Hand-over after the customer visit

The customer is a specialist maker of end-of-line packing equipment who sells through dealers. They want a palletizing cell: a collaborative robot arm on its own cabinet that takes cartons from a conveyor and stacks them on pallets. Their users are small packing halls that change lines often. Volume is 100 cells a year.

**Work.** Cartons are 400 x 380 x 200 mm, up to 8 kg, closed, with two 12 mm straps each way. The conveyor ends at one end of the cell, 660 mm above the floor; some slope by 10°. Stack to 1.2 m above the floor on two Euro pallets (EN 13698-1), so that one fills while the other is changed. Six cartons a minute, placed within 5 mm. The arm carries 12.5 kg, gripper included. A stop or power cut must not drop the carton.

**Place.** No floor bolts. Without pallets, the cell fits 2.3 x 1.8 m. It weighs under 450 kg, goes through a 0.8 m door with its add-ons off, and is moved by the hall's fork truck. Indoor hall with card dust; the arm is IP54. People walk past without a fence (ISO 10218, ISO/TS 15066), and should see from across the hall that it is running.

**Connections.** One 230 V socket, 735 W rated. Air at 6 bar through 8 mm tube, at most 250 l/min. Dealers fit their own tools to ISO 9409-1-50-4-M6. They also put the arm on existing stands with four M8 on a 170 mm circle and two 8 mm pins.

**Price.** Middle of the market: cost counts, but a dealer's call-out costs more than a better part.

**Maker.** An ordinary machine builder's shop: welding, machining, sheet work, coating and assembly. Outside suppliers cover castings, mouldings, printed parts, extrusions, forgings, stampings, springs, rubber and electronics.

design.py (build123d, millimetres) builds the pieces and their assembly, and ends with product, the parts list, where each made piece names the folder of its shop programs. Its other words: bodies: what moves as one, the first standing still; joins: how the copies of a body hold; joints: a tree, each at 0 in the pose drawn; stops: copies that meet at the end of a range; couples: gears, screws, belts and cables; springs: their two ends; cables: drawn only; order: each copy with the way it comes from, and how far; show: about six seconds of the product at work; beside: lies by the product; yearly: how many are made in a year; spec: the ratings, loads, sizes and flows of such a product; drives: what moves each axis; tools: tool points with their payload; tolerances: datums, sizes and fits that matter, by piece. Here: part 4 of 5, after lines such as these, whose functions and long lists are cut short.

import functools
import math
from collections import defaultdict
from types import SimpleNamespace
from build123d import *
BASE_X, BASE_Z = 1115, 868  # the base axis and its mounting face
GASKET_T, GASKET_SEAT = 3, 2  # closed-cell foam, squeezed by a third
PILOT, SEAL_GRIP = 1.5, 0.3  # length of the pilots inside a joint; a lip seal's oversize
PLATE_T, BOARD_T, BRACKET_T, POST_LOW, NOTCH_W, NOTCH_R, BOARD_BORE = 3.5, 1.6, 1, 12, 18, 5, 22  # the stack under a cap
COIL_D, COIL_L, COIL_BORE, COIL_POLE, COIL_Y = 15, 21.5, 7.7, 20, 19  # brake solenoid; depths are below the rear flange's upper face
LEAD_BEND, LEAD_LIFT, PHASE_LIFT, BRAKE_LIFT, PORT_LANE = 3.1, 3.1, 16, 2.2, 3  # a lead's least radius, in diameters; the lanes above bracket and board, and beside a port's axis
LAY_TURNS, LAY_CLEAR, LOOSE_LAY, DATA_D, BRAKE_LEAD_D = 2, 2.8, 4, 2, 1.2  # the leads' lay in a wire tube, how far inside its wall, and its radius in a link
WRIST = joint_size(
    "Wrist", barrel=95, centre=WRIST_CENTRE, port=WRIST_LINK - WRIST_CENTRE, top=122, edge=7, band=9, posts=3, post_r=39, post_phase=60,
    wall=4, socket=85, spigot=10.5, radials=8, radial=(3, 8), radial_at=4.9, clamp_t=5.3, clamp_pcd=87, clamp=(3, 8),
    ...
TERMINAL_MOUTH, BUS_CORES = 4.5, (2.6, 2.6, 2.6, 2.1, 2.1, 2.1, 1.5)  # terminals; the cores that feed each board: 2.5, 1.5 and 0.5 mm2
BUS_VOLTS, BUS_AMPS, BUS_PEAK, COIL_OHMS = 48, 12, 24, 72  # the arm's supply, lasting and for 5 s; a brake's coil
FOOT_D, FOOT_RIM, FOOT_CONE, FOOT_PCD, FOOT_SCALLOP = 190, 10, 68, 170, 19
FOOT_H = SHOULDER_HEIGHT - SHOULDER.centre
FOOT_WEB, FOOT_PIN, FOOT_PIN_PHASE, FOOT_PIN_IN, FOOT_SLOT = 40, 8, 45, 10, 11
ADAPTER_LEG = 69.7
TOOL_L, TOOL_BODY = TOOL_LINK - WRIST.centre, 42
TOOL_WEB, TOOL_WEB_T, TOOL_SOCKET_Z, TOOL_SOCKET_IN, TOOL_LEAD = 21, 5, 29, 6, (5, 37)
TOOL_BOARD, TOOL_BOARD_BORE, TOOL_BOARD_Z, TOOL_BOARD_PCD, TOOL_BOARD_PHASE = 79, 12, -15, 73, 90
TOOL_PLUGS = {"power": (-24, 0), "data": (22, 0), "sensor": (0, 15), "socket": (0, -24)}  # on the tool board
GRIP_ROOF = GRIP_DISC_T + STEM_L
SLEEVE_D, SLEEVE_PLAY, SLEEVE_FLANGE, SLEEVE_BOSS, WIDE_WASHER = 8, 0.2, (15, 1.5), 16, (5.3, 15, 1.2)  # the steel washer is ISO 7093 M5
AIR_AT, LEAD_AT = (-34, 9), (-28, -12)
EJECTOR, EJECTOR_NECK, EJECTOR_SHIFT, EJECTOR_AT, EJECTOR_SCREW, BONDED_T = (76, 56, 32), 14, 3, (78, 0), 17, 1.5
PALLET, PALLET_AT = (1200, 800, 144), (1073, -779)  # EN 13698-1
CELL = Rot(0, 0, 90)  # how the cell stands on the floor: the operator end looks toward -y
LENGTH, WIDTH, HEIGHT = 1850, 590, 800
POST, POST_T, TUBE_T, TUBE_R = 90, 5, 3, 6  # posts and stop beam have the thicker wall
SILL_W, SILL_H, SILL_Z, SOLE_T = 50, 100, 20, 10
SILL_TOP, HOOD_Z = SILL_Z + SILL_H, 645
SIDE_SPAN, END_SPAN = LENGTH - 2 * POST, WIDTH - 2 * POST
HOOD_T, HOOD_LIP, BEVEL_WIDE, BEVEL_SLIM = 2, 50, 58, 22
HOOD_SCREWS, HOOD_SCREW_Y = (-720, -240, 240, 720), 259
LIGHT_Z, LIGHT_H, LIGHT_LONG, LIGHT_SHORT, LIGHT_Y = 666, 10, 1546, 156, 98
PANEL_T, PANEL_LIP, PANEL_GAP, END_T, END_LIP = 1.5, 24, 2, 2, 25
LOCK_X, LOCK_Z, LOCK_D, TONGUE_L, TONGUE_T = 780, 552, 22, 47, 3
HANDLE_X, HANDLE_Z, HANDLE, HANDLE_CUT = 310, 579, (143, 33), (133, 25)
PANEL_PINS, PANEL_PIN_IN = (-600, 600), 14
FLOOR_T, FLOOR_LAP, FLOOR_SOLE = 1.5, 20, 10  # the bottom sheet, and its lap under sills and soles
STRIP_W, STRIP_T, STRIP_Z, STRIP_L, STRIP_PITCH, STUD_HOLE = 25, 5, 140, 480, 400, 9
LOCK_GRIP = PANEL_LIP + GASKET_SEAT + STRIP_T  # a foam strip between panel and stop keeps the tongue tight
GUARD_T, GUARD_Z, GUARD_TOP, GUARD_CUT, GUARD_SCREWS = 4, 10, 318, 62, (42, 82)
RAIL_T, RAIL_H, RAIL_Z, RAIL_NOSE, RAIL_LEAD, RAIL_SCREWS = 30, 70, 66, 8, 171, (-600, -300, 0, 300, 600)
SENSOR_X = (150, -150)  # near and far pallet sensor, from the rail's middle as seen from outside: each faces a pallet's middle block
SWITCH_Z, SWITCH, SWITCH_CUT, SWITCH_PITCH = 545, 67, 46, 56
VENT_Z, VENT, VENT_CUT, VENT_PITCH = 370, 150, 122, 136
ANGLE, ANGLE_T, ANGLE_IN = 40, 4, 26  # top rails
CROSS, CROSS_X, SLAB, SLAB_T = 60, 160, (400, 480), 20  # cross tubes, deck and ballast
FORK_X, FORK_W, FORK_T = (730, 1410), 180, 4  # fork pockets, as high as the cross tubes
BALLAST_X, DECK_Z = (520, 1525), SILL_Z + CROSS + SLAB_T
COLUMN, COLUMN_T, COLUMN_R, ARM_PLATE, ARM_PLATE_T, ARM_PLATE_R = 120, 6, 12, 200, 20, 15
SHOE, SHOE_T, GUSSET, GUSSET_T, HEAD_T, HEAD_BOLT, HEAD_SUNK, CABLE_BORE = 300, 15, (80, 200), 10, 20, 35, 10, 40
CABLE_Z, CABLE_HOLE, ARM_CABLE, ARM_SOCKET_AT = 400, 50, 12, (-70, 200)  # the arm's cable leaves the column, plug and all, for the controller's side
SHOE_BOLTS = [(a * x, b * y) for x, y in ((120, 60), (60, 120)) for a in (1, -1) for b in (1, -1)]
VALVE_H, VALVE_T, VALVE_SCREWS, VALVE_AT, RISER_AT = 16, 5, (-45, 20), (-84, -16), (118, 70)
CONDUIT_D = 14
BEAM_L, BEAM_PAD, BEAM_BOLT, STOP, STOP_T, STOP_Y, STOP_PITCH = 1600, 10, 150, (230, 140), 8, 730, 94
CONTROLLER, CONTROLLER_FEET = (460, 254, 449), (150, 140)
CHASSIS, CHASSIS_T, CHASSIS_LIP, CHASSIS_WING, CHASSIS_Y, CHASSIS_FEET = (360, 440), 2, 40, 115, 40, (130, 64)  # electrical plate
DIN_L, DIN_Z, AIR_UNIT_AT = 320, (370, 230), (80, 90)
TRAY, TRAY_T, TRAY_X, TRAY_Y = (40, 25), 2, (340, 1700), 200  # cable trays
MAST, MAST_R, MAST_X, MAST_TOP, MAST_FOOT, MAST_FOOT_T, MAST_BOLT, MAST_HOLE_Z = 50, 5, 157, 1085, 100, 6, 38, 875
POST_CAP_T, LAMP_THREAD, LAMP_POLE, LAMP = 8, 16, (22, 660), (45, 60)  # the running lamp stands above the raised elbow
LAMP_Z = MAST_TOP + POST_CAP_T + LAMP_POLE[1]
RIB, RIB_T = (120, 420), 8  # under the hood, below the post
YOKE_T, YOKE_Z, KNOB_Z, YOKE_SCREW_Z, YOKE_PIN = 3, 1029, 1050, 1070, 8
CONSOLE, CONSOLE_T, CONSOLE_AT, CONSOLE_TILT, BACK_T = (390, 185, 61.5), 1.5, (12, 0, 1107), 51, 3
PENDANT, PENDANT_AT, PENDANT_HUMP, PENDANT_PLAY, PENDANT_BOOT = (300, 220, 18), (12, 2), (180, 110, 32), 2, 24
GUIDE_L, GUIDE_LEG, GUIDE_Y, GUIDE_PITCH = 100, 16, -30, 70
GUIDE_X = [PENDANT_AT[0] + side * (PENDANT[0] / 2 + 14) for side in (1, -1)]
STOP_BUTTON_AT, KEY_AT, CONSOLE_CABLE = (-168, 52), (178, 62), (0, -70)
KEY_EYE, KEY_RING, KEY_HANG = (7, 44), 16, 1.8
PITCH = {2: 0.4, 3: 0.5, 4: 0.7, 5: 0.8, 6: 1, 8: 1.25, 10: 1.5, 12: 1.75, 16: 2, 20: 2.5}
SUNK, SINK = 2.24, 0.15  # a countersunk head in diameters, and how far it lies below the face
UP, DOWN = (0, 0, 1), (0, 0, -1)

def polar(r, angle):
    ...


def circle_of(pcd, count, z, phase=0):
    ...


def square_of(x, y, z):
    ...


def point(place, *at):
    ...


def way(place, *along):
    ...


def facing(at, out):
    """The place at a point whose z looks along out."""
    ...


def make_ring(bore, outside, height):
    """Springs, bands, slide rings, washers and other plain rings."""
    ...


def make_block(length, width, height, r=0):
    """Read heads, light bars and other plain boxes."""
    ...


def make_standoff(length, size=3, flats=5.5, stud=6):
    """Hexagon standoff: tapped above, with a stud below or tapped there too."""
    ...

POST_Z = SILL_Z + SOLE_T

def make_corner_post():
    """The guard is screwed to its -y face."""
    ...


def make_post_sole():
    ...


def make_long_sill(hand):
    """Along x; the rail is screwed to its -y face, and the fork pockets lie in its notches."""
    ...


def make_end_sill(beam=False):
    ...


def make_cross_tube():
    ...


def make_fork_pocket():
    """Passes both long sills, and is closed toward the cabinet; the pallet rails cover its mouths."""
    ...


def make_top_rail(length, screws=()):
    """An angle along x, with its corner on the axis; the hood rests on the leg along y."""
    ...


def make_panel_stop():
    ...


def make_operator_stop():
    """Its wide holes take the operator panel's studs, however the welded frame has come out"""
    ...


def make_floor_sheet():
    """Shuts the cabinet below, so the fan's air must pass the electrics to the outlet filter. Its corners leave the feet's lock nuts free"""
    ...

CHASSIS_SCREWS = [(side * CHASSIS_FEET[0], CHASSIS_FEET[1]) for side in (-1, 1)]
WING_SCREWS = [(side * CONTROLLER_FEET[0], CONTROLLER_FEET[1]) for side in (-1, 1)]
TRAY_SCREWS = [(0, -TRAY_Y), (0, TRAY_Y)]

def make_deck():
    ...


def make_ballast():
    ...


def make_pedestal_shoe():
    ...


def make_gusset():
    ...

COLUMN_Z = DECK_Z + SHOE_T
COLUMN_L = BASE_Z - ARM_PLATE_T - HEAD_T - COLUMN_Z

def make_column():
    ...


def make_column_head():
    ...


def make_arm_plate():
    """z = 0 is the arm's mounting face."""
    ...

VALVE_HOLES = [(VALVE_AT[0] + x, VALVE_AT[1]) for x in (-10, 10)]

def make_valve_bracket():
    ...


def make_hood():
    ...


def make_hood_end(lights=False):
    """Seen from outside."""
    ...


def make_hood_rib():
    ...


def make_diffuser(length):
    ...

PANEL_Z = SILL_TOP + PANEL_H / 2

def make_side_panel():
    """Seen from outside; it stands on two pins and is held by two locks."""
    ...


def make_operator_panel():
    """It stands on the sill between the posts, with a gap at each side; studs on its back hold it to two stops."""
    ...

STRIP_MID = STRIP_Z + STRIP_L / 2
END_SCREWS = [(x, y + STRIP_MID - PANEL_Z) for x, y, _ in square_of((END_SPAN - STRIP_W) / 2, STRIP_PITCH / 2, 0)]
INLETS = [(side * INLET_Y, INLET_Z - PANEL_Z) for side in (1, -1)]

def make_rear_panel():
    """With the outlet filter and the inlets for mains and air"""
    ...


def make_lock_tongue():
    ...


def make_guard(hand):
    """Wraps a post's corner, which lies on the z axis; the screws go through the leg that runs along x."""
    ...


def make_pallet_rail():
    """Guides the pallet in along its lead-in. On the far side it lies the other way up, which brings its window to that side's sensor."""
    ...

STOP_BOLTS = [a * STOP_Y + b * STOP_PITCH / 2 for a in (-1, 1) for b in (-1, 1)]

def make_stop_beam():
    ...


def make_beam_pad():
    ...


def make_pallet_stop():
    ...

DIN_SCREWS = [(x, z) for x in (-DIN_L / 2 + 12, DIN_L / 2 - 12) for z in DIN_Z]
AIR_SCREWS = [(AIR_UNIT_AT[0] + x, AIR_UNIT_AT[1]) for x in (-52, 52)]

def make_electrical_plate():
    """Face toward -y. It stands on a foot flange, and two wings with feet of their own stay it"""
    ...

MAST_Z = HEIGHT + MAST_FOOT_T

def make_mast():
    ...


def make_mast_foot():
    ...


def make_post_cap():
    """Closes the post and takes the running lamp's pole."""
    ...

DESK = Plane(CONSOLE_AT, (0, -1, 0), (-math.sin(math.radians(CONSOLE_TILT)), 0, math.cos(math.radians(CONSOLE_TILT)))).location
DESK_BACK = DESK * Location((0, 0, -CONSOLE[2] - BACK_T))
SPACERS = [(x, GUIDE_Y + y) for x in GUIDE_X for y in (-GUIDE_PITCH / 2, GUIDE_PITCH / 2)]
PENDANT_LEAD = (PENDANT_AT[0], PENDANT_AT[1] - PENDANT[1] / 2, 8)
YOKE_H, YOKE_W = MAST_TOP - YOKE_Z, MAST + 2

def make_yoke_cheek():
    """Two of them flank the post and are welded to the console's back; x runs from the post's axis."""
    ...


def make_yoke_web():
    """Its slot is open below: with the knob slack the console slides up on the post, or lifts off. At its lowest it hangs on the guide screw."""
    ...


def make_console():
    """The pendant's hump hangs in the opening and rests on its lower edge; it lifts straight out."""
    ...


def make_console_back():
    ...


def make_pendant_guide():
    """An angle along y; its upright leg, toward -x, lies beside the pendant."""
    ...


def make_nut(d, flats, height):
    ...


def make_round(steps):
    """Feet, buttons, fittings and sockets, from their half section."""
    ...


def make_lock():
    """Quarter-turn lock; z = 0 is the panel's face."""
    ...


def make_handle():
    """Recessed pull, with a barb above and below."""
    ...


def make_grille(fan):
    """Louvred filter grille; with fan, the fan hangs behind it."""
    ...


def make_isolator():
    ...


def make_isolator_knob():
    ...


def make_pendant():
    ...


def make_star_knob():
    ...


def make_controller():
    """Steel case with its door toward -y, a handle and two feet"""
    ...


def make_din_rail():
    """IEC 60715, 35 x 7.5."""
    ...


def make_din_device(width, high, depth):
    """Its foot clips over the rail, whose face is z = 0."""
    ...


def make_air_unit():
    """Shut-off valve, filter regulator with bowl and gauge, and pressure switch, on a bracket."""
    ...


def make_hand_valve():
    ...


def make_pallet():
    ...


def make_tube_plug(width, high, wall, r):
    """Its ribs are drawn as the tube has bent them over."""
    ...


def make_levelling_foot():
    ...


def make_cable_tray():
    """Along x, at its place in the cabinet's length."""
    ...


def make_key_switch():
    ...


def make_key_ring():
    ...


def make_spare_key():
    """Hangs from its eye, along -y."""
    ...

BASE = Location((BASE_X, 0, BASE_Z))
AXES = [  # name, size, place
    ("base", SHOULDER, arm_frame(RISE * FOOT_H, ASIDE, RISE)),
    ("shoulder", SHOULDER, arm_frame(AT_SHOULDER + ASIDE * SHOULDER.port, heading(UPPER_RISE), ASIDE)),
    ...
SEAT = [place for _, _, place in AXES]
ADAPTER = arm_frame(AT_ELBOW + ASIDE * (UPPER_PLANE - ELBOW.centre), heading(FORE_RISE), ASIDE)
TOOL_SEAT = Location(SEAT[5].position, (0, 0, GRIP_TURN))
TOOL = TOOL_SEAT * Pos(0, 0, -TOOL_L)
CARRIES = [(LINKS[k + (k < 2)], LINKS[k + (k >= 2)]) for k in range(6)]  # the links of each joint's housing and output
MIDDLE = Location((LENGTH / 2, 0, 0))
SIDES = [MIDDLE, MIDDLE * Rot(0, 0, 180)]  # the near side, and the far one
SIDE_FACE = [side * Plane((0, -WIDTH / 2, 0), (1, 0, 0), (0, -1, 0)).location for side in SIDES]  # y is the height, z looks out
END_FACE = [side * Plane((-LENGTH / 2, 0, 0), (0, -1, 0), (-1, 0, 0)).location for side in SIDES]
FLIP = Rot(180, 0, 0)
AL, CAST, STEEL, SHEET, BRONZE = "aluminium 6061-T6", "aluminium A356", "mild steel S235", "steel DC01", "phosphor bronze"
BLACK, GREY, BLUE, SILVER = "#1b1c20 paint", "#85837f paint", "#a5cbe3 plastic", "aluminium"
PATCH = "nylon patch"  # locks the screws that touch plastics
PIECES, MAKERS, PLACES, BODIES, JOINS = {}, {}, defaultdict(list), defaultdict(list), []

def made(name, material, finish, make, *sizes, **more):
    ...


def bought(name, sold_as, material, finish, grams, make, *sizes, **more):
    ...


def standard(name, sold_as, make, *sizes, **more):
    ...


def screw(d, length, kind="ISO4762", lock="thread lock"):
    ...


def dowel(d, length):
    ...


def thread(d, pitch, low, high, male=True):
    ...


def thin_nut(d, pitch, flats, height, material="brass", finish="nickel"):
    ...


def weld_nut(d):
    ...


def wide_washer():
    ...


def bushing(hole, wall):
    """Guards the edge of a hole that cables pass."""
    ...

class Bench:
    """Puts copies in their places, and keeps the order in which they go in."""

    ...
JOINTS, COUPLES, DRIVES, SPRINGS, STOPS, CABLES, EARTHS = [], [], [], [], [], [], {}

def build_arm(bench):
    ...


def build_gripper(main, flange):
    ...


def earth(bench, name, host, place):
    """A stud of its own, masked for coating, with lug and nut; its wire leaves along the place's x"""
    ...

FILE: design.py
def build_frame():
    """The frame's seams are MIG welds; it is coated afterwards, with its threads masked."""
    bench, weld = Bench("cabinet", travel=900), lambda *others: [(other, "weld") for other in others]
    made("Corner post", STEEL, BLACK, make_corner_post), made("Post sole", STEEL, BLACK, make_post_sole), made("Near sill", STEEL, BLACK, make_long_sill, 1), made("Far sill", STEEL, BLACK, make_long_sill, -1), made("Fork pocket", STEEL, BLACK, make_fork_pocket)
    made("Cross tube", STEEL, BLACK, make_cross_tube), made("Panel stop", STEEL, BLACK, make_panel_stop), made("Operator stop", STEEL, BLACK, make_operator_stop)
    level, y = SILL_Z + SILL_H / 2, (SILL_W - WIDTH) / 2
    sills = [bench.put(name, side * Pos(0, y, level)) for name, side in zip(("Near sill", "Far sill"), SIDES)]
    pockets = [bench.put("Fork pocket", Pos(x, 0, SILL_Z + CROSS / 2) * Rot(0, 0, 90), DOWN, 100, join=weld(*sills)) for x in FORK_X]
    tubes = [bench.put("Cross tube", Pos(x, 0, SILL_Z + CROSS / 2) * Rot(0, 0, 90), join=weld(*sills)) for x in (BASE_X - CROSS_X, BASE_X + CROSS_X, BALLAST_X[0] - CROSS_X, BALLAST_X[1] + CROSS_X)]
    bench.put(made("Deck", STEEL, BLACK, make_deck), Pos(BASE_X, 0, DECK_Z - SLAB_T), join=weld(*tubes[:2]))
    for k, x in enumerate(BALLAST_X, 1):
        ballast = bench.put(made("Ballast plate", STEEL, BLACK, make_ballast), Pos(x, 0, DECK_Z - SLAB_T), join=weld(tubes[k + 1], pockets[k - 1]))
    corners, posts, stops, end_sills = [side * Pos(end * (LENGTH - POST) / 2, (POST - WIDTH) / 2, 0) for side in SIDES for end in (-1, 1)], [], [], []
    for k, corner in enumerate(corners):
        leg, sole_bench = Bench("cabinet", corner, 100), Bench("cabinet", corner, 30)
        posts.append(leg.put("Corner post", Pos(0, 0, POST_Z), join=weld(sills[k // 2])))
        for z in GUARD_SCREWS[::-1]:
            leg.screws(weld_nut(8), [(0, POST_T - POST / 2, z)], (0, 1, 0), path=[(0, 15, 0), (0, 0, -100)], join=weld(posts[k]))
        sole = sole_bench.put("Post sole", Pos(0, 0, SILL_Z), join=weld(posts[k]))
        sole_bench.put(weld_nut(16), Pos(0, 0, POST_Z), join=weld(sole))
        leg.take(f"sole {k + 1}", sole_bench, DOWN)
        bench.take(f"post {k + 1}", leg)
    made("Side top rail", STEEL, BLACK, make_top_rail, SIDE_SPAN, HOOD_SCREWS), made("End top rail", STEEL, BLACK, make_top_rail, END_SPAN)
    for k, side in enumerate(SIDES):
        along, across, end = posts[2 * k:2 * k + 2], (posts[2 * k], posts[3 - 2 * k]), side * Rot(0, 0, -90)
        sill = bench.put(made(("Operator sill", "Rear sill")[k], STEEL, BLACK, make_end_sill, bool(k)), end * Pos(0, (SILL_W - LENGTH) / 2, level), join=weld(*across))
        for post, sign in zip(along, (-1, 1)):
            stop = bench.put("Panel stop", SIDE_FACE[k] * Pos(sign * (SIDE_SPAN - STRIP_W) / 2, STRIP_MID, -LOCK_GRIP), join=weld(post))
            stops.append((stop, SIDE_FACE[k] * Pos(sign * (SIDE_SPAN / 2 - 5.5), STRIP_MID, STRIP_T - LOCK_GRIP)))
        if k:
            bench.put(made("Beam pad", STEEL, BLACK, make_beam_pad), [END_FACE[k] * Pos(y, level, 0) for y in (-BEAM_BOLT, BEAM_BOLT)], (1, 0, 0), join=weld(sill))
        for post, sign in zip(across, (1, -1)):
            bench.put(("Operator stop", "Panel stop")[k], END_FACE[k] * Pos(sign * (END_SPAN - STRIP_W) / 2, STRIP_MID, -(END_T, TUBE_R)[k] - STRIP_T), join=weld(post))
        end_sills.append(sill)
        bench.put("Side top rail", side * Pos(0, ANGLE_IN + ANGLE - WIDTH / 2, HOOD_Z) * FLIP, join=weld(*along))
        bench.put("End top rail", end * Pos(0, POST - TUBE_R - LENGTH / 2, HOOD_Z) * FLIP, join=weld(*across))
    bench.put(made("Floor sheet", SHEET, BLACK, make_floor_sheet), MIDDLE * Pos(0, 0, SILL_Z - FLOOR_T), DOWN, 100, join=weld(*sills, *end_sills, *tubes, *pockets))  # in stitches, with seam sealer between
    pin = bought("Panel pin", "weld pin 8 x 10", STEEL, BLACK, 4, make_round, [(0, 0), (8, 0, 0.5), (8, 10, 1), (0, 10)])
    rivet_nut = bought("Rivet nut", "blind rivet nut M6, countersunk head, sheet 1.7-4.5, steel", "zinc steel", "zinc steel", 3.4, make_round,
                       [(6, -13), (9, -13, 0.4), (9, -1.15), (11, -SINK), (7.2, -SINK), (7.2, -6), (6, -6)], threads=[thread(6, 1, -13, -6, False)])
    for sill, side in zip(sills, SIDES):
        bench.put(pin, [side * Pos(x, PANEL_PIN_IN - WIDTH / 2, SILL_TOP - 5) for x in PANEL_PINS], travel=30, join=weld(sill))
    earth(bench, "frame", ballast, Pos(BALLAST_X[1] + 100, -110, DECK_Z) * Rot(0, 0, 180))
    for sill, face, sensor_x in zip(sills, SIDE_FACE, SENSOR_X):
        bench.screws(rivet_nut, [(x, RAIL_Z, 0) for x in RAIL_SCREWS], travel=30, on=face, join=[(sill, "crimp")])  # set, it folds to a collar behind the wall
        bench.screws(bushing(10, TUBE_T), [(sensor_x, RAIL_Z, -SILL_W)], DOWN, 30, face, join=[(sill, "snap")])
    tape = bought("Panel buffer", f"self-adhesive foam strip 10 x {GASKET_T}", "foam", "black rubber", 2, make_block, 10, STRIP_L, GASKET_T)
    for stop, place in stops:
        bench.put(tape, place, way(place, *UP), 60, join=[(stop, "glue")])
    bench.put(thin_nut(16, 2, 24, 8, "zinc steel", "zinc steel"), [corner * Pos(0, 0, SILL_Z - 8) for corner in corners], DOWN, 100)
    bench.put(bought("Levelling foot", "levelling foot M16 x 60, pad 60", "zinc steel", "blackened steel", 230, make_levelling_foot, threads=[thread(16, 2, 11.5, 72)]), corners, DOWN, 100)
    return bench


def build_pedestal(main):
    bench = Bench("cabinet", Pos(BASE_X, 0, 0), 900)
    shoe = bench.put(made("Pedestal shoe", STEEL, BLACK, make_pedestal_shoe), Pos(0, 0, DECK_Z))
    column = bench.put(made("Pedestal column", STEEL, BLACK, make_column), Pos(0, 0, COLUMN_Z), join=[(shoe, "weld")])
    bench.put(made("Gusset", STEEL, BLACK, make_gusset), [Rot(0, 0, 90 * k) * Pos(COLUMN / 2, GUSSET_T / 2, COLUMN_Z) * Rot(90, 0, 0) for k in range(4)], join=[(shoe, "weld"), (column, "weld")])
    bench.put(made("Pedestal head", STEEL, BLACK, make_column_head), Pos(0, 0, COLUMN_Z + COLUMN_L), join=[(column, "weld")])
    earth(bench, "pedestal", column, Plane((COLUMN / 2, 0, 380), (0, -1, 0), (1, 0, 0)).location)
    main.take("pedestal", bench)
    main.screws(screw(12, 35, "ISO4017"), [(BASE_X + x, y, COLUMN_Z) for x, y in SHOE_BOLTS])
    main.screws(bushing(CABLE_HOLE, COLUMN_T), [(BASE_X - COLUMN / 2, 0, CABLE_Z)], (-1, 0, 0), 60, join=[(column, "snap")])


ARM_SOCKET = (BALLAST_X[0] + CONTROLLER[0] / 2, ARM_SOCKET_AT[0], DECK_Z + ARM_SOCKET_AT[1])
CHASSIS_AT = Pos(BALLAST_X[1], CHASSIS_Y, DECK_Z)
CHASSIS_FACE = CHASSIS_AT * Plane.XZ.location
DIN_DEVICES = {  # name: what it is, width, height, depth, grams, x, rail
    "Circuit breaker": ("circuit breaker 2 poles C10, 230 V", 36, 86, 70, 220, -110, 0),
    "Power supply": ("rail power supply 230 V to 24 V 120 W", 40, 124, 114, 600, -55, 0),
    "Safety relay": ("safety relay, two channels, 24 V, PL d", 23, 100, 112, 190, 0, 0),
    "Network switch": ("Ethernet switch, 5 ports, 24 V", 30, 100, 80, 160, 50, 0),
    "Light driver": ("LED driver 24 V 60 W with a switching input", 36, 90, 60, 110, 105, 0),
    "Terminal strip": ("rail terminal strip, 32 ways with earth terminals, 20 A", 200, 56, 44, 320, 0, 1),
    "Mains terminals": ("covered rail terminals for the incoming live and neutral, 4 mm2, 230 V 32 A", 13, 56, 44, 22, 114, 1),
    "Mains earth terminal": ("protective earth rail terminal PE, 4 mm2, bonded to the rail", 7, 56, 44, 24, 128, 1)}
DIN_FINISH = {"Safety relay": "#e0b81e plastic", "Mains earth terminal": "#8fbf2a plastic"}


def build_electrics(main):
    controller = f"robot controller 230 V 615 W, with safety board, brake chopper and a fused {BUS_VOLTS} V {BUS_AMPS} A supply that gives {BUS_PEAK} A for 5 s"
    main.put(bought("Controller", controller, "steel", "#b9bcc0 paint", 12000, make_controller), Pos(BALLAST_X[0], 0, DECK_Z))
    main.put(bought("Arm socket", f"circular power and data socket M20, keyed, {BUS_VOLTS} V 25 A, with its plug", "brass", "nickel", 45, make_round,
                    [(ARM_CABLE + 0.2, -36), (20, -36, 2), (24, -10), (24, 0), (20, 0), (20, 8), (ARM_CABLE + 0.2, 8)], threads=[thread(20, 1.5, 0, 8)]), facing(ARM_SOCKET, (-1, 0, 0)), (1, 0, 0), 60)
    main.screws(screw(6, 20), square_of(*CONTROLLER_FEET, DECK_Z + 4), on=Pos(BALLAST_X[0], 0, 0))
    bench = Bench("cabinet", CHASSIS_FACE, 150)
    plate = bench.put(made("Electrical plate", "galvanised steel DX51D", "zinc steel", make_electrical_plate), Plane.XZ.location.inverse())
    clinch = standard("Clinch nut M4", "CLINCH M4", make_round, [(4, -0.9), (5.4, -0.9), (5.4, 0), (7.9, 0), (7.9, 2), (4, 2)])
    bench.screws(clinch, [(*p, -CHASSIS_T) for p in DIN_SCREWS + AIR_SCREWS], DOWN, join=[(plate, "press")])
    rails = bench.put(bought("Mounting rail", f"DIN rail 35 x 7.5, {DIN_L} long", "zinc steel", "zinc steel", 105, make_din_rail), [Pos(0, z, 0) for z in DIN_Z])
    bench.screws(screw(4, 6, "ISO7380"), [(*p, 1) for p in DIN_SCREWS])
    # Each device hooks over one edge of its rail, and a sprung latch grips the other
    for name, (sold_as, width, high, depth, grams, x, rail) in DIN_DEVICES.items():
        bench.put(bought(name, f"{sold_as}, with rail clip", "PC V0", DIN_FINISH.get(name, "light grey plastic"), grams, make_din_device, width, high, depth), Pos(x, DIN_Z[rail], 7.5), join=[(rails[rail], "clamp")])
    bench.put(bought("Air service unit", "air shut-off valve, filter regulator and pressure switch G1/4, 6 bar", "aluminium", "grey plastic", 650, make_air_unit), Pos(*AIR_UNIT_AT, 0))
    bench.screws(screw(4, 8, "ISO7380"), [(*p, 3) for p in AIR_SCREWS])
    main.take("electrical plate", bench)
    main.screws(screw(6, 20), [(BALLAST_X[1] + x, y, DECK_Z + CHASSIS_T) for x, y in CHASSIS_SCREWS + WING_SCREWS])
    main.put(bought("Cable tray", f"open cable tray {TRAY[0]} x {TRAY[1]}, cut to length", "PVC", "grey plastic", 330, make_cable_tray), [Pos(*p, DECK_Z) for p in TRAY_SCREWS])
    main.screws(screw(6, 12, "ISO7380", PATCH), [(x, y, DECK_Z + TRAY_T) for x in (BASE_X, *BALLAST_X) for _, y in TRAY_SCREWS])


def build_hood(main):
    bench = Bench("cabinet", travel=200)
    hood = bench.put(made("Hood", SHEET, BLACK, make_hood), MIDDLE * Pos(0, 0, HOOD_Z))
    rib = bench.put(made("Hood rib", STEEL, BLACK, make_hood_rib), Pos(MAST_X, 0, HEIGHT - HOOD_T - RIB_T), DOWN, join=[(hood, "weld")])
    ends = [bench.put(made(("Hood front", "Hood back")[k], SHEET, BLACK, make_hood_end, not k), face * Pos(0, HOOD_Z, 0), way(face, *UP), join=[(hood, "weld")]) for k, face in enumerate(END_FACE)]
    earth(bench, "hood", hood, Pos(1660, -40, HEIGHT - HOOD_T) * FLIP)
    clinch = standard("Clinch nut", "CLINCH M6", make_round, [(6, -0.9), (8.7, -0.9), (8.7, 0), (11, 0), (11, 4), (6, 4)])
    rows = {side: [(LENGTH / 2 + x, side * HOOD_SCREW_Y) for x in HOOD_SCREWS] for side in (-1, 1)}
    for side, spots in rows.items():
        bench.put(clinch, [Pos(*p, HOOD_Z + HOOD_T) for p in spots], path=[(0, 0, 20), (0, -80 * side, 0), (0, 0, -200)], join=[(hood, "press")])
    for kind, length, lights in (("Long", LIGHT_LONG, [(face, 0, hood) for face in SIDE_FACE]), ("Short", LIGHT_SHORT, [(END_FACE[0], y, ends[0]) for y in (-LIGHT_Y, LIGHT_Y)])):
        bar = bought(f"{kind} light bar", f"green LED bar 24 V {round(length / 100)} W in an aluminium channel, self-adhesive", "aluminium", SILVER, round(0.16 * length), make_block, length + 12, 18, 8)
        made(f"{kind} diffuser", "silicone", "#66f05a plastic", make_diffuser, length)
        for face, x, wall in lights:
            lamp = bench.put(bar, face * Pos(x, LIGHT_Z, -HOOD_T - 8), way(face, *DOWN), 100, join=[(wall, "glue")])
            bench.put(f"{kind} diffuser", face * Pos(x, LIGHT_Z, -HOOD_T), way(face, *UP), 30, join=[(lamp, "glue")])  # with silicone adhesive
    bench.put(bushing(CONDUIT_D + 4, HOOD_T), Pos(BASE_X + RISER_AT[0], RISER_AT[1], HEIGHT), travel=30, join=[(hood, "snap")])
    bench.put(bushing(30, RIB_T), Pos(MAST_X, 0, HEIGHT - HOOD_T), travel=30, join=[(rib, "snap")])
    main.take("hood", bench, travel=300)
    for side, spots in rows.items():
        main.screws(screw(6, 10), [(*p, HOOD_Z - ANGLE_T) for p in spots], DOWN, path=[(0, 0, -60), (0, 200 * side, 0)])


def inner_face(x, z, t):
    """On the inside of a panel, with x pointing down."""
    return Plane((x, z, -t), (0, -1, 0), DOWN).location


def build_end_panels(main, k):
    face = END_FACE[k]
    depth = (0, END_T - TUBE_R)[k]
    bench = Bench("cabinet", face * Pos(0, 0, depth), 100)
    if k:
        panel = bench.put(made("Rear panel", SHEET, BLACK, make_rear_panel), Pos(0, PANEL_Z, -END_T))
        earth(bench, "rear panel", panel, inner_face(-20, 265, END_T))
        for (name, sold_as, finish), (x, y) in zip((("Mains gland", "cable gland M20", "black plastic"), ("Air inlet", "push-in bulkhead fitting M20 for 8 mm tube", "nickel")), INLETS):
            bench.put(bought(name, sold_as, "brass", finish, 25, make_round, [(9, -10), (20, -10), (20, 0), (26, 0), (26, 5), (22, 5), (22, 22, 3), (9, 22)], threads=[thread(20, 1.5, -10, 0)]), Pos(x, y + PANEL_Z, 0))
            bench.put(thin_nut(20, 1.5, 26, 5), Pos(x, y + PANEL_Z, -END_T - 5), DOWN)
        bench.put(bought("Outlet filter", "outlet filter grille 150 x 150", "ABS V0", "black plastic", 190, make_grille, False), Pos(0, VENT_Z, 0))
    else:
        panel = bench.put(made("Operator panel", SHEET, BLACK, make_operator_panel), Pos(0, PANEL_Z, 0))
        stud = bought("Panel stud", "weld stud M5 x 16, ISO 13918 PT, copper plated", STEEL, "copper", 2.4, make_round, [(0, 0), (6.5, 0), (6.5, 0.8), (5, 0.8), (5, 16, 0.5), (0, 16)], threads=[thread(5, 0.8, 1.5, 16)])
        bench.screws(stud, [(x, y + PANEL_Z, -END_T) for x, y in END_SCREWS], DOWN, join=[(panel, "weld")])
        earth(bench, "operator panel", panel, inner_face(130, 480, END_T))
        isolator = "lockable rotary isolator 67 x 67, 2 poles, 230 V 20 A"
        bench.unit([(bought("Isolator", isolator, "PC V0", "#f0c21a plastic", 150, make_isolator), Pos(0, SWITCH_Z, 0), None),
                    (bought("Isolator knob", isolator, "PC V0", "#b8231c plastic", 25, make_isolator_knob), Pos(0, SWITCH_Z, 16), None)])
        bench.screws(screw(4, 10, lock=PATCH), square_of(SWITCH_PITCH / 2, SWITCH_PITCH / 2, -END_T), DOWN, on=Pos(0, SWITCH_Z, 0))
        bench.put(bought("Filter fan", "filter fan 150 x 150, 24 V 6 W, 55 m3/h", "ABS V0", "black plastic", 480, make_grille, True), Pos(0, VENT_Z, 0))
    bench.screws(screw(4, 10, lock=PATCH), square_of(VENT_PITCH / 2, VENT_PITCH / 2, -END_T), DOWN, on=Pos(0, VENT_Z, 0))
    main.take(("operator panel", "rear panel")[k], bench, way(face, *UP), 200)
    if k:
        main.screws(screw(5, 8, "ISO7380"), [(x, y + PANEL_Z, depth) for x, y in END_SCREWS], travel=60, on=face)
    else:
        for piece, z in ((wide_washer(), 0), (standard("Nylon-insert nut M5", "ISO7040 M5", make_nut, 5, 8, 6.2), WIDE_WASHER[2])):
            main.screws(piece, [(x, y + PANEL_Z, -END_T - STRIP_T - z) for x, y in END_SCREWS], DOWN, 60, face)


def build_guards(main):
    made("Left guard", STEEL, BLACK, make_guard, 1), made("Right guard", STEEL, BLACK, make_guard, -1)
    for side, face in zip(SIDES, SIDE_FACE):
        for name, sign in (("Left guard", -1), ("Right guard", 1)):
            main.put(name, side * Pos(sign * LENGTH / 2, -WIDTH / 2, GUARD_Z), way(side, sign * 0.707107, -0.707107, 0), 100)
        main.screws(screw(8, 16, "ISO7380"), [(sign * (LENGTH - POST) / 2, z, GUARD_T) for sign in (-1, 1) for z in GUARD_SCREWS], travel=40, on=face)


def build_sides(main):
    made("Side panel", SHEET, BLACK, make_side_panel), made("Lock tongue", STEEL, "zinc steel", make_lock_tongue), made("Pallet rail", "HDPE", "#3f9a52 plastic", make_pallet_rail)
    handle = bought("Recessed handle", "snap-in recessed pull 143 x 33", "PA6", "black plastic", 24, make_handle)
    lock = bought("Panel lock", f"quarter-turn lock M22, grip {LOCK_GRIP}", "zinc", "blackened steel", 60, make_lock, threads=[thread(LOCK_D, 1.5, -LOCK_GRIP, 0)])
    sensor = bought("Pallet sensor", "diffuse light sensor M12, 24 V, range 100", "brass", "nickel", 25, make_round, [(0, -22), (12, -22), (12, 26, 1), (0, 26)], threads=[thread(12, 1, -22, 25)])
    washer = bought("Rail washer", "washer 6.4 x 16 x 1.6", "zinc steel", "zinc steel", 2, make_ring, 6.4, 16, 1.6)
    for k, (side, face) in enumerate(zip(SIDES, SIDE_FACE)):
        out, bench = way(face, *UP), Bench("cabinet", face, 60)
        panel = bench.put("Side panel", Pos(0, PANEL_Z, 0))
        earth(bench, ("near panel", "far panel")[k], panel, inner_face((560, -360)[k], 400, PANEL_T))
        bench.put(handle, [Pos(x, HANDLE_Z, 0) for x in (-HANDLE_X, HANDLE_X)], join=[(panel, "snap")])
        bench.put(lock, [Pos(x, LOCK_Z, 0) for x in (-LOCK_X, LOCK_X)])
        bench.put(thin_nut(LOCK_D, 1.5, 27, 5), [Pos(x, LOCK_Z, -PANEL_T - 5) for x in (-LOCK_X, LOCK_X)], DOWN)
        main.take(("near panel", "far panel")[k], bench, turn={"at": point(CELL * face, 0, SILL_TOP, 0), "axis": way(CELL * face, 1, 0, 0), "angle": 15}, path=[[0, 0, 10], [60 * v for v in out]])
        # A key turns lock and tongue a quarter, and the panel comes off with them. Here they stand shut, and the tongues go in through the open far end
        within = [way(face, 0, 0, -125), (LENGTH + 100, 0, 0)]
        for sign in (-1, 1):
            main.put("Lock tongue", face * Pos(sign * LOCK_X, LOCK_Z, -LOCK_GRIP - TONGUE_T) * Rot(0, 0, 90 - 90 * sign), path=within)
            main.screws(screw(5, 10, "ISO7380"), [(sign * LOCK_X, LOCK_Z, -LOCK_GRIP - TONGUE_T)], DOWN, on=face, path=within)
        main.screws(sensor, [(SENSOR_X[k], RAIL_Z, 0)], travel=60, on=face)
        main.screws(thin_nut(12, 1, 17, 4), [(SENSOR_X[k], RAIL_Z, 0)], travel=60, on=face)
        main.put("Pallet rail", side * Pos(0, -WIDTH / 2, RAIL_Z) * Rot(0, 180 * k, 0), out, 100)
        main.screws(washer, [(x, RAIL_Z, RAIL_T - 14) for x in RAIL_SCREWS], travel=60, on=face)
        main.screws(screw(6, 30), [(x, RAIL_Z, RAIL_T - 14 + 1.6) for x in RAIL_SCREWS], travel=60, on=face)


def build_stop_beam(main):
    face = END_FACE[1] * Pos(0, SILL_Z + SILL_H / 2, 0)
    x = LENGTH + BEAM_PAD + SILL_W / 2
    bench = Bench("cabinet", travel=100)
    beam = bench.put(made("Stop beam", STEEL, BLACK, make_stop_beam), Pos(x, 0, SILL_Z + SILL_H / 2) * Rot(0, 0, 90))
    plug = bought("Beam plug", "tube plug 100 x 50", "LDPE", "black plastic", 30, make_tube_plug, SILL_W, SILL_H, POST_T, TUBE_R)
    for y in sorted(STOP_BOLTS, key=abs):
        bench.screws(weld_nut(8), [(x, y, SILL_TOP - POST_T)], DOWN, path=[(0, 0, -15), (0, math.copysign(150, y), 0)], join=[(beam, "weld")])
    for side in (-1, 1):
        bench.put(plug, Pos(x, side * BEAM_L / 2, SILL_Z + SILL_H / 2) * Rot(-90 * side, 0, 0), (0, side, 0), join=[(beam, "press")])
    bench.put(made("Pallet stop", STEEL, BLACK, make_pallet_stop), [Pos(x, y, SILL_TOP) for y in (-STOP_Y, STOP_Y)])
    bench.screws(screw(8, 20, "ISO4017"), [(x, y, SILL_TOP + STOP_T) for y in STOP_BOLTS])
    main.take("stop beam", bench, (1, 0, 0), 300)
    main.screws(screw(10, 16), [(y, 0, BEAM_PAD + POST_T) for y in (-BEAM_BOLT, BEAM_BOLT)], travel=100, on=face)


def build_arm_plate(main):
    plate = main.put(made("Arm plate", AL, "black anodised", make_arm_plate), BASE, travel=100)
    main.screws(screw(12, 30), square_of(HEAD_BOLT, HEAD_BOLT, -HEAD_SUNK), travel=100, on=BASE)
    main.put(dowel(FOOT_PIN, 20), [BASE * Pos(*p) for p in circle_of(FOOT_PCD, 2, -12, FOOT_PIN_PHASE)], travel=100, join=[(plate, "press")])
    main.put(made("Valve bracket", STEEL, BLACK, make_valve_bracket), VALVE_FACE, (0, -1, 0), 100)
    main.screws(screw(5, 12, "ISO7380"), [(x, -ARM_PLATE_T / 2, VALVE_T) for x in VALVE_SCREWS], travel=60, on=VALVE_FACE)
    main.put(bought("Air valve", "3/2 hand valve with push-in ports for 8 mm tube", "PBT", "white plastic", 30, make_hand_valve), VALVE_FACE * Pos(*VALVE_AT, VALVE_T), (0, -1, 0), 60)
    main.screws(screw(4, 20), [(*p, VALVE_T + VALVE_H) for p in VALVE_HOLES], travel=60, on=VALVE_FACE)


VALVE_FACE = BASE * Pos(0, -ARM_PLATE / 2, 0) * Plane.XZ.location

def build_console(main):
    mast_at = Pos(MAST_X, 0, 0)
    bench = Bench("cabinet", mast_at, 100)
    foot = bench.put(made("Post foot", STEEL, BLACK, make_mast_foot), Pos(0, 0, HEIGHT))
    mast = bench.put(made("Pendant post", STEEL, BLACK, make_mast), Pos(0, 0, MAST_Z), join=[(foot, "weld")])
    for z in (KNOB_Z, YOKE_SCREW_Z):
        bench.screws(weld_nut(6), [(MAST / 2 - TUBE_T, 0, z)], (-1, 0, 0), path=[(-10, 0, 0), (0, 0, 60)], join=[(mast, "weld")])
    bench.put(made("Post cap", STEEL, BLACK, make_post_cap), Pos(0, 0, MAST_TOP), join=[(mast, "weld")])
    bench.screws(bushing(25, TUBE_T), [(-MAST / 2, 0, MAST_HOLE_Z)], (-1, 0, 0), 30, join=[(mast, "snap")])
    main.take("post", bench, travel=100)
    main.screws(screw(8, 16, "ISO4017"), square_of(MAST_BOLT, MAST_BOLT, MAST_Z), travel=60, on=mast_at)

    top = Bench("cabinet", DESK, 100)
    console = top.put(made("Console", SHEET, BLACK, make_console))
    mushroom = [(0, 0), (22, 0), (22, 7), (36, 9), (36, 24, 5), (0, 24)]
    stop, barrel = "emergency stop button 22 mm, mushroom 36, twist release, 2 NC", thread(22, 1.5, -12, 0)
    top.unit([(bought("Emergency stop body", stop, "PC", "#f0c21a plastic", 35, make_round, [(0, -48), (21, -48), (21, -12), (22, -12), (22, 0), (36, 0), (30, 14), (0, 14)], threads=[barrel]), Pos(*STOP_BUTTON_AT, 0), None),
              (bought("Emergency stop button", stop, "PC", "#c0281e plastic", 20, make_round, mushroom), Pos(*STOP_BUTTON_AT, 14), None)])
    key = top.put(bought("Key switch", "key selector switch 22 mm, reset and mode, 24 V", "zinc", "blackened steel", 60, make_key_switch, threads=[barrel]), Pos(*KEY_AT, 0))
    top.put(thin_nut(22, 1.5, 27, 5), [Pos(*p, -CONSOLE_T - 5) for p in (STOP_BUTTON_AT, KEY_AT)], DOWN)
    top.put(made("Pendant guide", SHEET, BLACK, make_pendant_guide), [Pos(x, GUIDE_Y, 0) * Rot(0, 0, 180 * k) for k, x in enumerate(GUIDE_X)])
    deep = CONSOLE[2] - CONSOLE_T
    spacer = bought("Console spacer", f"hexagon standoff M4 x {deep:g}, female", "brass", "nickel", 18, make_standoff, deep, 4, 7, 0, threads=[thread(4, 0.7, 0, 10, False), thread(4, 0.7, deep - 10, deep, False)])
    top.put(spacer, [Pos(*p, -CONSOLE[2]) for p in SPACERS], DOWN)
    top.screws(screw(4, 10), [(*p, CONSOLE_T) for p in SPACERS])
    back = Bench("cabinet", DESK_BACK, 100)
    plate = back.put(made("Console back", STEEL, BLACK, make_console_back))
    yoke = DESK_BACK.inverse() * mast_at * Pos(0, 0, YOKE_Z)
    cheeks = back.put(made("Yoke cheek", STEEL, BLACK, make_yoke_cheek), [yoke * Plane.XZ.offset(y).location for y in (YOKE_W / 2, -YOKE_W / 2 - YOKE_T)], DOWN, join=[(plate, "weld")])
    back.put(made("Yoke web", STEEL, BLACK, make_yoke_web), yoke * Plane.YZ.offset(MAST / 2).location, DOWN, join=[(cheek, "weld") for cheek in cheeks])
    earth(back, "console", plate, Pos(-60, CONSOLE_CABLE[1], BACK_T))
    back.screws(bought("Conduit gland", "gland M20 for a flexible conduit of 14", "brass", "black plastic", 25, make_round,
                       [(14.2, -10), (20, -10), (20, 0), (26, 0), (26, 18, 3), (14.2, 18)], threads=[thread(20, 1.5, -10, 0)]), [(*CONSOLE_CABLE, 0)], DOWN)
    back.put(thin_nut(20, 1.5, 26, 5), Pos(*CONSOLE_CABLE, BACK_T))
    top.take("console back", back, DOWN)
    top.screws(screw(4, 10, "ISO7380"), [(*p, 0) for p in SPACERS], DOWN, on=DESK.inverse() * DESK_BACK)
    main.take("console", top, travel=200)
    face = MAST_X + MAST / 2
    main.screws(bought("Guide screw", f"shoulder screw M6, DIN 923, shoulder {YOKE_PIN} x 4", "zinc steel", "zinc steel", 7, make_round,
                       [(0, -9), (6, -9, 0.5), (6, 0), (YOKE_PIN, 0), (YOKE_PIN, 4), (13, 4), (13, 7.1, 0.5), (0, 7.1)], threads=[thread(6, 1, -9, 0)]), [(face, 0, YOKE_SCREW_Z)], (1, 0, 0), 60)
    main.screws(bought("Clamp knob", "star knob 30 with stud M6 x 12", "PA6", "black plastic", 22, make_star_knob, threads=[thread(6, 1, -12, 0)]), [(face + YOKE_T, 0, KNOB_Z)], (1, 0, 0), 60)
    # The lamp is slimmer than the post, so the console still lifts off over it
    (pole_d, pole_l), (lamp_d, lamp_h) = LAMP_POLE, LAMP
    lamp = f"green LED signal lamp {lamp_d} x {lamp_h}, 24 V 5 W, shows all round, on an aluminium pole {pole_d} x {pole_l} with thread M{LAMP_THREAD}"
    pole = [(8, -POST_CAP_T), (LAMP_THREAD, -POST_CAP_T, 0.5), (LAMP_THREAD, 0), (pole_d, 0), (pole_d, pole_l), (pole_d - 4, pole_l), (pole_d - 4, 10), (8, 10)]
    main.unit([(bought("Lamp pole", lamp, "aluminium", SILVER, 240, make_round, pole, threads=[thread(LAMP_THREAD, PITCH[LAMP_THREAD], -POST_CAP_T, 0)]), mast_at * Pos(0, 0, MAST_TOP + POST_CAP_T), None),
               (bought("Running lamp", lamp, "PC", "#66f05a plastic", 90, make_round, [(0, 0), (lamp_d, 0), (lamp_d, lamp_h, 3), (0, lamp_h)]), mast_at * Pos(0, 0, LAMP_Z), None)], travel=100)

    desk = Bench("cabinet", DESK, 100)
    desk.steps = main.steps
    # The pendant lies loose, to be carried to the pallet. Its lead is 4.5 m long; the part that lies slack in the cabinet isn't drawn
    pendant, face = "teach pendant, 12 inch touch screen, with emergency stop and power button", Pos(*PENDANT_AT, PENDANT[2])
    boot = [(7, 0), (15, 0), (15, 5), (10, PENDANT_BOOT), (7, PENDANT_BOOT)]
    case, *_ = desk.unit([(bought("Pendant", pendant, "PC-ABS", "#9dbbc6 plastic", 1350, make_pendant), Pos(*PENDANT_AT, 0), None),
                          (bought("Pendant screen", pendant, "glass", "#c9c9b8 plastic", 220, make_block, 260, 164, 1.5, 3), face * Pos(0, -12, -2), None),
                          (bought("Pendant stop collar", pendant, "PC", "#f0c21a plastic", 8, make_round, [(0, 0), (36, 0), (32, 8), (0, 8)]), face * Pos(0, 91, 0), None),
                          (bought("Pendant stop button", pendant, "PC", "#c0281e plastic", 20, make_round, mushroom), face * Pos(0, 91, 8), None),
                          (bought("Pendant power button", pendant, "PC", "#7af0a0 plastic", 2, make_round, [(0, 0), (15, 0), (15, 2, 0.8), (0, 2)]), face * Pos(52, 88, 0), None),
                          (bought("Pendant boot", pendant, "TPE", "black rubber", 3, make_round, boot), facing(PENDANT_LEAD, (0, -1, 0)), None)])
    JOINS.append([case, console, "rests"])
    hanging = Plane(point(DESK, KEY_AT[0], KEY_AT[1] - KEY_EYE[0], KEY_EYE[1]), (0, -1, 0), (-1, 0, 0)).location  # at the key's eye, with y up
    spare = main.put(bought("Spare key", "spare key of the key selector switch", "brass", "nickel", 8, make_spare_key), hanging * Pos(0, -2 * KEY_HANG - KEY_RING, 0) * Rot(0, 90, 0), (0, -1, 0), 40)
    main.put(bought("Key ring", f"split key ring {KEY_RING}", "spring steel", "nickel", 0.5, make_key_ring), hanging * Pos(0, -KEY_HANG - KEY_RING / 2, 0), None, join=[(key, "linked"), (spare, "linked")], in_place="threaded")


def build_cell():
    bench = build_frame()
    main = Bench("cabinet", travel=900)
    main.take("frame", bench)
    build_pedestal(main)
    build_electrics(main)
    build_end_panels(main, 0)
    build_hood(main)
    build_guards(main)
    build_stop_beam(main)
    build_sides(main)
    build_end_panels(main, 1)
    build_arm_plate(main)
    build_console(main)
    flange = build_arm(main)
    build_gripper(main, flange)
    main.put(bought("Pallet", "Euro pallet 1200 x 800, EN 13698-1", "pine", "pine", 22000, make_pallet, prop=True), Pos(*PALLET_AT, 0), (0, -1, 0))
    return main.steps, flange


ORDER, TOOL_FLANGE = build_cell()


# ---------------------------------------------------------------- cables and the air tube
def cable(d, finish, *runs):
    """runs: (body, frame, points); each point's direction follows from its neighbours, and long legs are tied down straight."""
    spots = [(body, Vector(point(CELL * frame, *p))) for body, frame, points in runs for p in points]
    for k in range(len(spots) - 1, 0, -1):
        (body, a), (other, b) = spots[k - 1], spots[k]
        if body == other and (b - a).length > 190:
            spots[k:k] = [(body, a + (b - a).normalized() * 60), (body, b - (b - a).normalized() * 60)]
    legs = [(b[1] - a[1]).normalized() for a, b in zip(spots, spots[1:])]
    ways = [(a + b).normalized() for a, b in zip([legs[0], *legs], [*legs, legs[-1]])]
    CABLES.append({"d": d, "finish": finish, "through": [[body, [round(v, 2) for v in at], [round(v, 4) for v in along]] for (body, at), along in zip(spots, ways)]})


def lead(d, finish, *runs):
    """A lead of the arm. runs: (body, frame, corners); it goes straight from corner to corner, and rounds each with LEAD_BEND diameters or more"""
    spots = [(body, (CELL * frame * Pos(*p)).position) for body, frame, corners in runs for p in corners]
    legs = [(b - a).normalized() for (_, a), (_, b) in zip(spots, spots[1:])]
    through = [(*spots[0], legs[0])]
    for (body, at), before, after in zip(spots[1:], legs, legs[1:]):
        reach = d * max(LEAD_BEND * math.tan(math.radians(before.get_angle(after)) / 2), 1)
        through += [(body, at - before * reach, before), (body, at + after * reach, after)]
    through.append((*spots[-1], legs[-1]))
    apart = [spot for spot, following in zip(through, through[1:]) if (following[1] - spot[1]).dot(spot[2]) > 0.5] + through[-1:]
    CABLES.append({"d": d, "finish": finish, "through": [[body, [round(v, 2) for v in at], [round(v, 4) for v in along]] for body, at, along in apart]})


def plug_at(j, name, along=0):
    """A terminal's pole, a screw post or a plug on a drive board, at the height where its lead ends; along counts the poles from the middle."""
    (x, y), z = j.plugs[name], j.z_parts
    return Vector({"power": (x, y + along * j.bus_pitch, z + 4), "motor": (x + along * j.motor_pitch, y, z + 4)}.get(name.split()[0], (x, y, z + 6)))


def level_at(p, z):
    return Vector(p.X, p.Y, z)


def toward(p, q, far):
    """So far from p, level with it, on the way to q."""
    return p + (level_at(Vector(q), p.Z) - p).normalized() * far


def hairpin(pole, out, aside, lane, d):
    """From a lane over a terminal into its mouth, which looks along out. The loop leans aside until it has its full radius."""
    r, mouth = LEAD_BEND * d, pole + Vector(out) * TERMINAL_MOUTH
    over = level_at(pole, lane) + Vector(aside) * math.sqrt(max(4 * r**2 - (lane - pole.Z) ** 2, 0))
    return [over - Vector(out) * TERMINAL_MOUTH, over + Vector(out) * (TERMINAL_MOUTH + r), mouth + Vector(out) * r, mouth]


def tube_run(k, pole, d):
    """From a joint's socket through its wire tube and over the bracket to the board. pole: 0.5 or -0.5 for a power core, 0 for the bus.
    The leads lie round each other in two loose turns: a full turn of the joint makes that one or three, and doesn't pull at their ends."""
    (_, j, place), (fixed, moving) = AXES[k], CARRIES[k]
    r, phase, steps = j.tube_bore / 2 - LAY_CLEAR, 120 * pole or 180, 6 * LAY_TURNS
    lay = [(*polar(r, phase + 60 * n), j.z_cup + (j.z_board - j.z_cup) * n / steps) for n in range(steps + 1)]
    end = plug_at(j, "power in", pole) if pole else plug_at(j, "data in")
    if not pole:
        over = [level_at(end, j.z_lead) - (1, 0, 0), end]
    elif j is WRIST:
        over = hairpin(end, (1, 0, 0), (0, -1, 0), j.z_lead, d)
    else:  # down between the bracket's arms to a ring lug
        knee = toward(end, (0, -end.Y, 0), TERMINAL_MOUTH + 2.5 * d)
        over = [level_at(toward(knee, (0, 0, 0), 5), j.z_lead), knee, toward(end, knee, TERMINAL_MOUTH - 1)]
    return [(moving, place, [(*polar(r, phase), 2)]), (fixed, place, [*lay, (*polar(r, phase), j.z_lead), *over])]


def port_run(k, pole):
    """From the board down the outer row of the notch into the side port. The far core passes over the near one."""
    (_, j, place), (fixed, _) = AXES[k], CARRIES[k]
    r, (y, z) = j.disc / 2 - 1, {0.5: (j.near_y, -PORT_LANE), -0.5: (-1, PORT_LANE), 0: (6.5, 0)}[pole]
    start = plug_at(j, "power out", pole) if pole else plug_at(j, "data out")
    if not pole:
        over = [start, level_at(start, j.z_lead), *[(x, v, j.z_lead) for x, v in ((19, 24), (r - 6, 16), (r, y))]]
    elif j is WRIST:
        over = [start + (TERMINAL_MOUTH, 0, 0), (r - 1, start.Y, start.Z), (r, y, j.z_board - 2 if pole > 0 else start.Z + 1)]
    else:
        bends = [(r, y, start.Z)] if pole > 0 else [(r - 1.5, -17, start.Z), (r, y, start.Z + 1)]
        over = [toward(start, bends[0], TERMINAL_MOUTH), *bends]
    return [(fixed, place, [*over, (r, y, j.centre + z)])]


def backward(runs):
    return [(body, frame, points[::-1]) for body, frame, points in runs[::-1]]


def wire_motor(j, place, body):
    """The motor's and the brake's leads pass under the star, and up the inner row of the notch."""
    d, under, lane = j.phase_core, j.z_rear + PLATE_T / 2, min(j.z_parts + PHASE_LIFT, j.z_lead)
    r = j.pin_r + 3 + d / 2
    for pole, finish in zip((-1, 0, 1), ("#6b3d22 plastic", "black plastic", "grey plastic")):
        y = j.phase_y + 1.4 * d * pole
        rise = [(j.notch + 1, y, j.z_rear - PILOT - 1.5), (j.stator / 2 - 2, y, under), (r, y, under), (r, y, lane)]
        lead(d, finish, (body, place, rise + hairpin(plug_at(j, "motor", -pole), (0, -1, 0), (1, 0, 0), lane, d)))
    plug, y, low = plug_at(j, "brake"), j.phase_y + 1.4 * d + 2.2, j.z_parts + BRAKE_LIFT
    bend, over = (*polar(j.pin_r + 6, 27), low), level_at(plug, plug.Z + 4.5)
    lead(BRAKE_LEAD_D, "blue plastic", (body, place, [(j.pin_at[0] + 2, COIL_Y - COIL_D / 2 + 0.5, j.z_rear - 8), (r, y, j.z_rear - 6), (r, y, low), bend, toward(over, bend, 7.5), over, plug]))


EJECTOR_FACE = EJECTOR_AT[0] + EJECTOR_SHIFT - EJECTOR[0] / 2


def wire_arm():
    on_tool = lambda name, x, y, z=2.5: (TOOL_PLUGS[name][0] + x, TOOL_PLUGS[name][1] + y, TOOL_BOARD_Z + BOARD_T + z)
    for pole, finish in ((0.5, "#c0281e plastic"), (-0.5, "black plastic"), (0, "white plastic")):
        cores = BUS_CORES if pole else [DATA_D] * len(BUS_CORES)
        tube = lambda k: tube_run(k, pole, cores[k + (k >= 2)])
        x, y = polar(LOOSE_LAY, 120 * pole or 180)
        bend = ("forearm", ADAPTER, [(-x, -y, -40), (30, -y, -ADAPTER_LEG - x)])
        end = on_tool("power", 5, 2.5 * pole) if pole else on_tool("data", -4, 0)
        hops = [[("cabinet", SEAT[0], [(x / 2, y / 2, FOOT_WEB + 5 - FOOT_H)]), *tube(0)],
                [*port_run(0, pole), *tube(1)],
                [*port_run(1, pole), *backward(port_run(2, pole))],
                [*backward(tube(2)), bend, *backward(port_run(3, pole))],
                *[[*backward(tube(k)), *backward(port_run(k + 1, pole))] for k in (3, 4)],
                [*backward(tube(5)), ("tool", TOOL_SEAT, [(math.copysign(2, end[0]), *end[1:]), end])]]
        for d, runs in zip(cores, hops):
            lead(d, finish, *runs)
    for (_, j, place), (fixed, _) in zip(AXES, CARRIES):
        wire_motor(j, place, fixed)
    lead_r = TOOL_LEAD[1]
    cable(2, "grey plastic", ("tool", TOOL_SEAT, [(0, -7.9, -TOOL_WEB - 10), (0, -2, -TOOL_WEB - 3), (0, 1, TOOL_BOARD_Z), on_tool("sensor", 0, -9), on_tool("sensor", 0, -3)]))
    cable(2.5, "grey plastic", ("tool", TOOL_SEAT, [(0, TOOL_SOCKET_IN - 1 - WRIST.barrel / 2, -TOOL_SOCKET_Z), (0, -lead_r, 3 - TOOL_SOCKET_Z), (0, -lead_r, TOOL_BOARD_Z - 1), on_tool("socket", 0, -9.5, 1.4), on_tool("socket", 0, -3, 1.6)]))
    cable(4, "black rubber", ("tool", TOOL, [*[(0, -r, TOOL_L - TOOL_SOCKET_Z) for r in (42, 50, 63)], (0, -80, 36), (0, -96, 60), (-12, -88, 86), (-30, -66, 70), (-40, -44, 20), (-40, -24, -10), (*LEAD_AT, -24), (*LEAD_AT, -GRIP_ROOF + 10), (*LEAD_AT, -GRIP_ROOF - 10), (-12, -24, -76), (15, -22, -76), (EJECTOR_FACE, -14, -66)]))
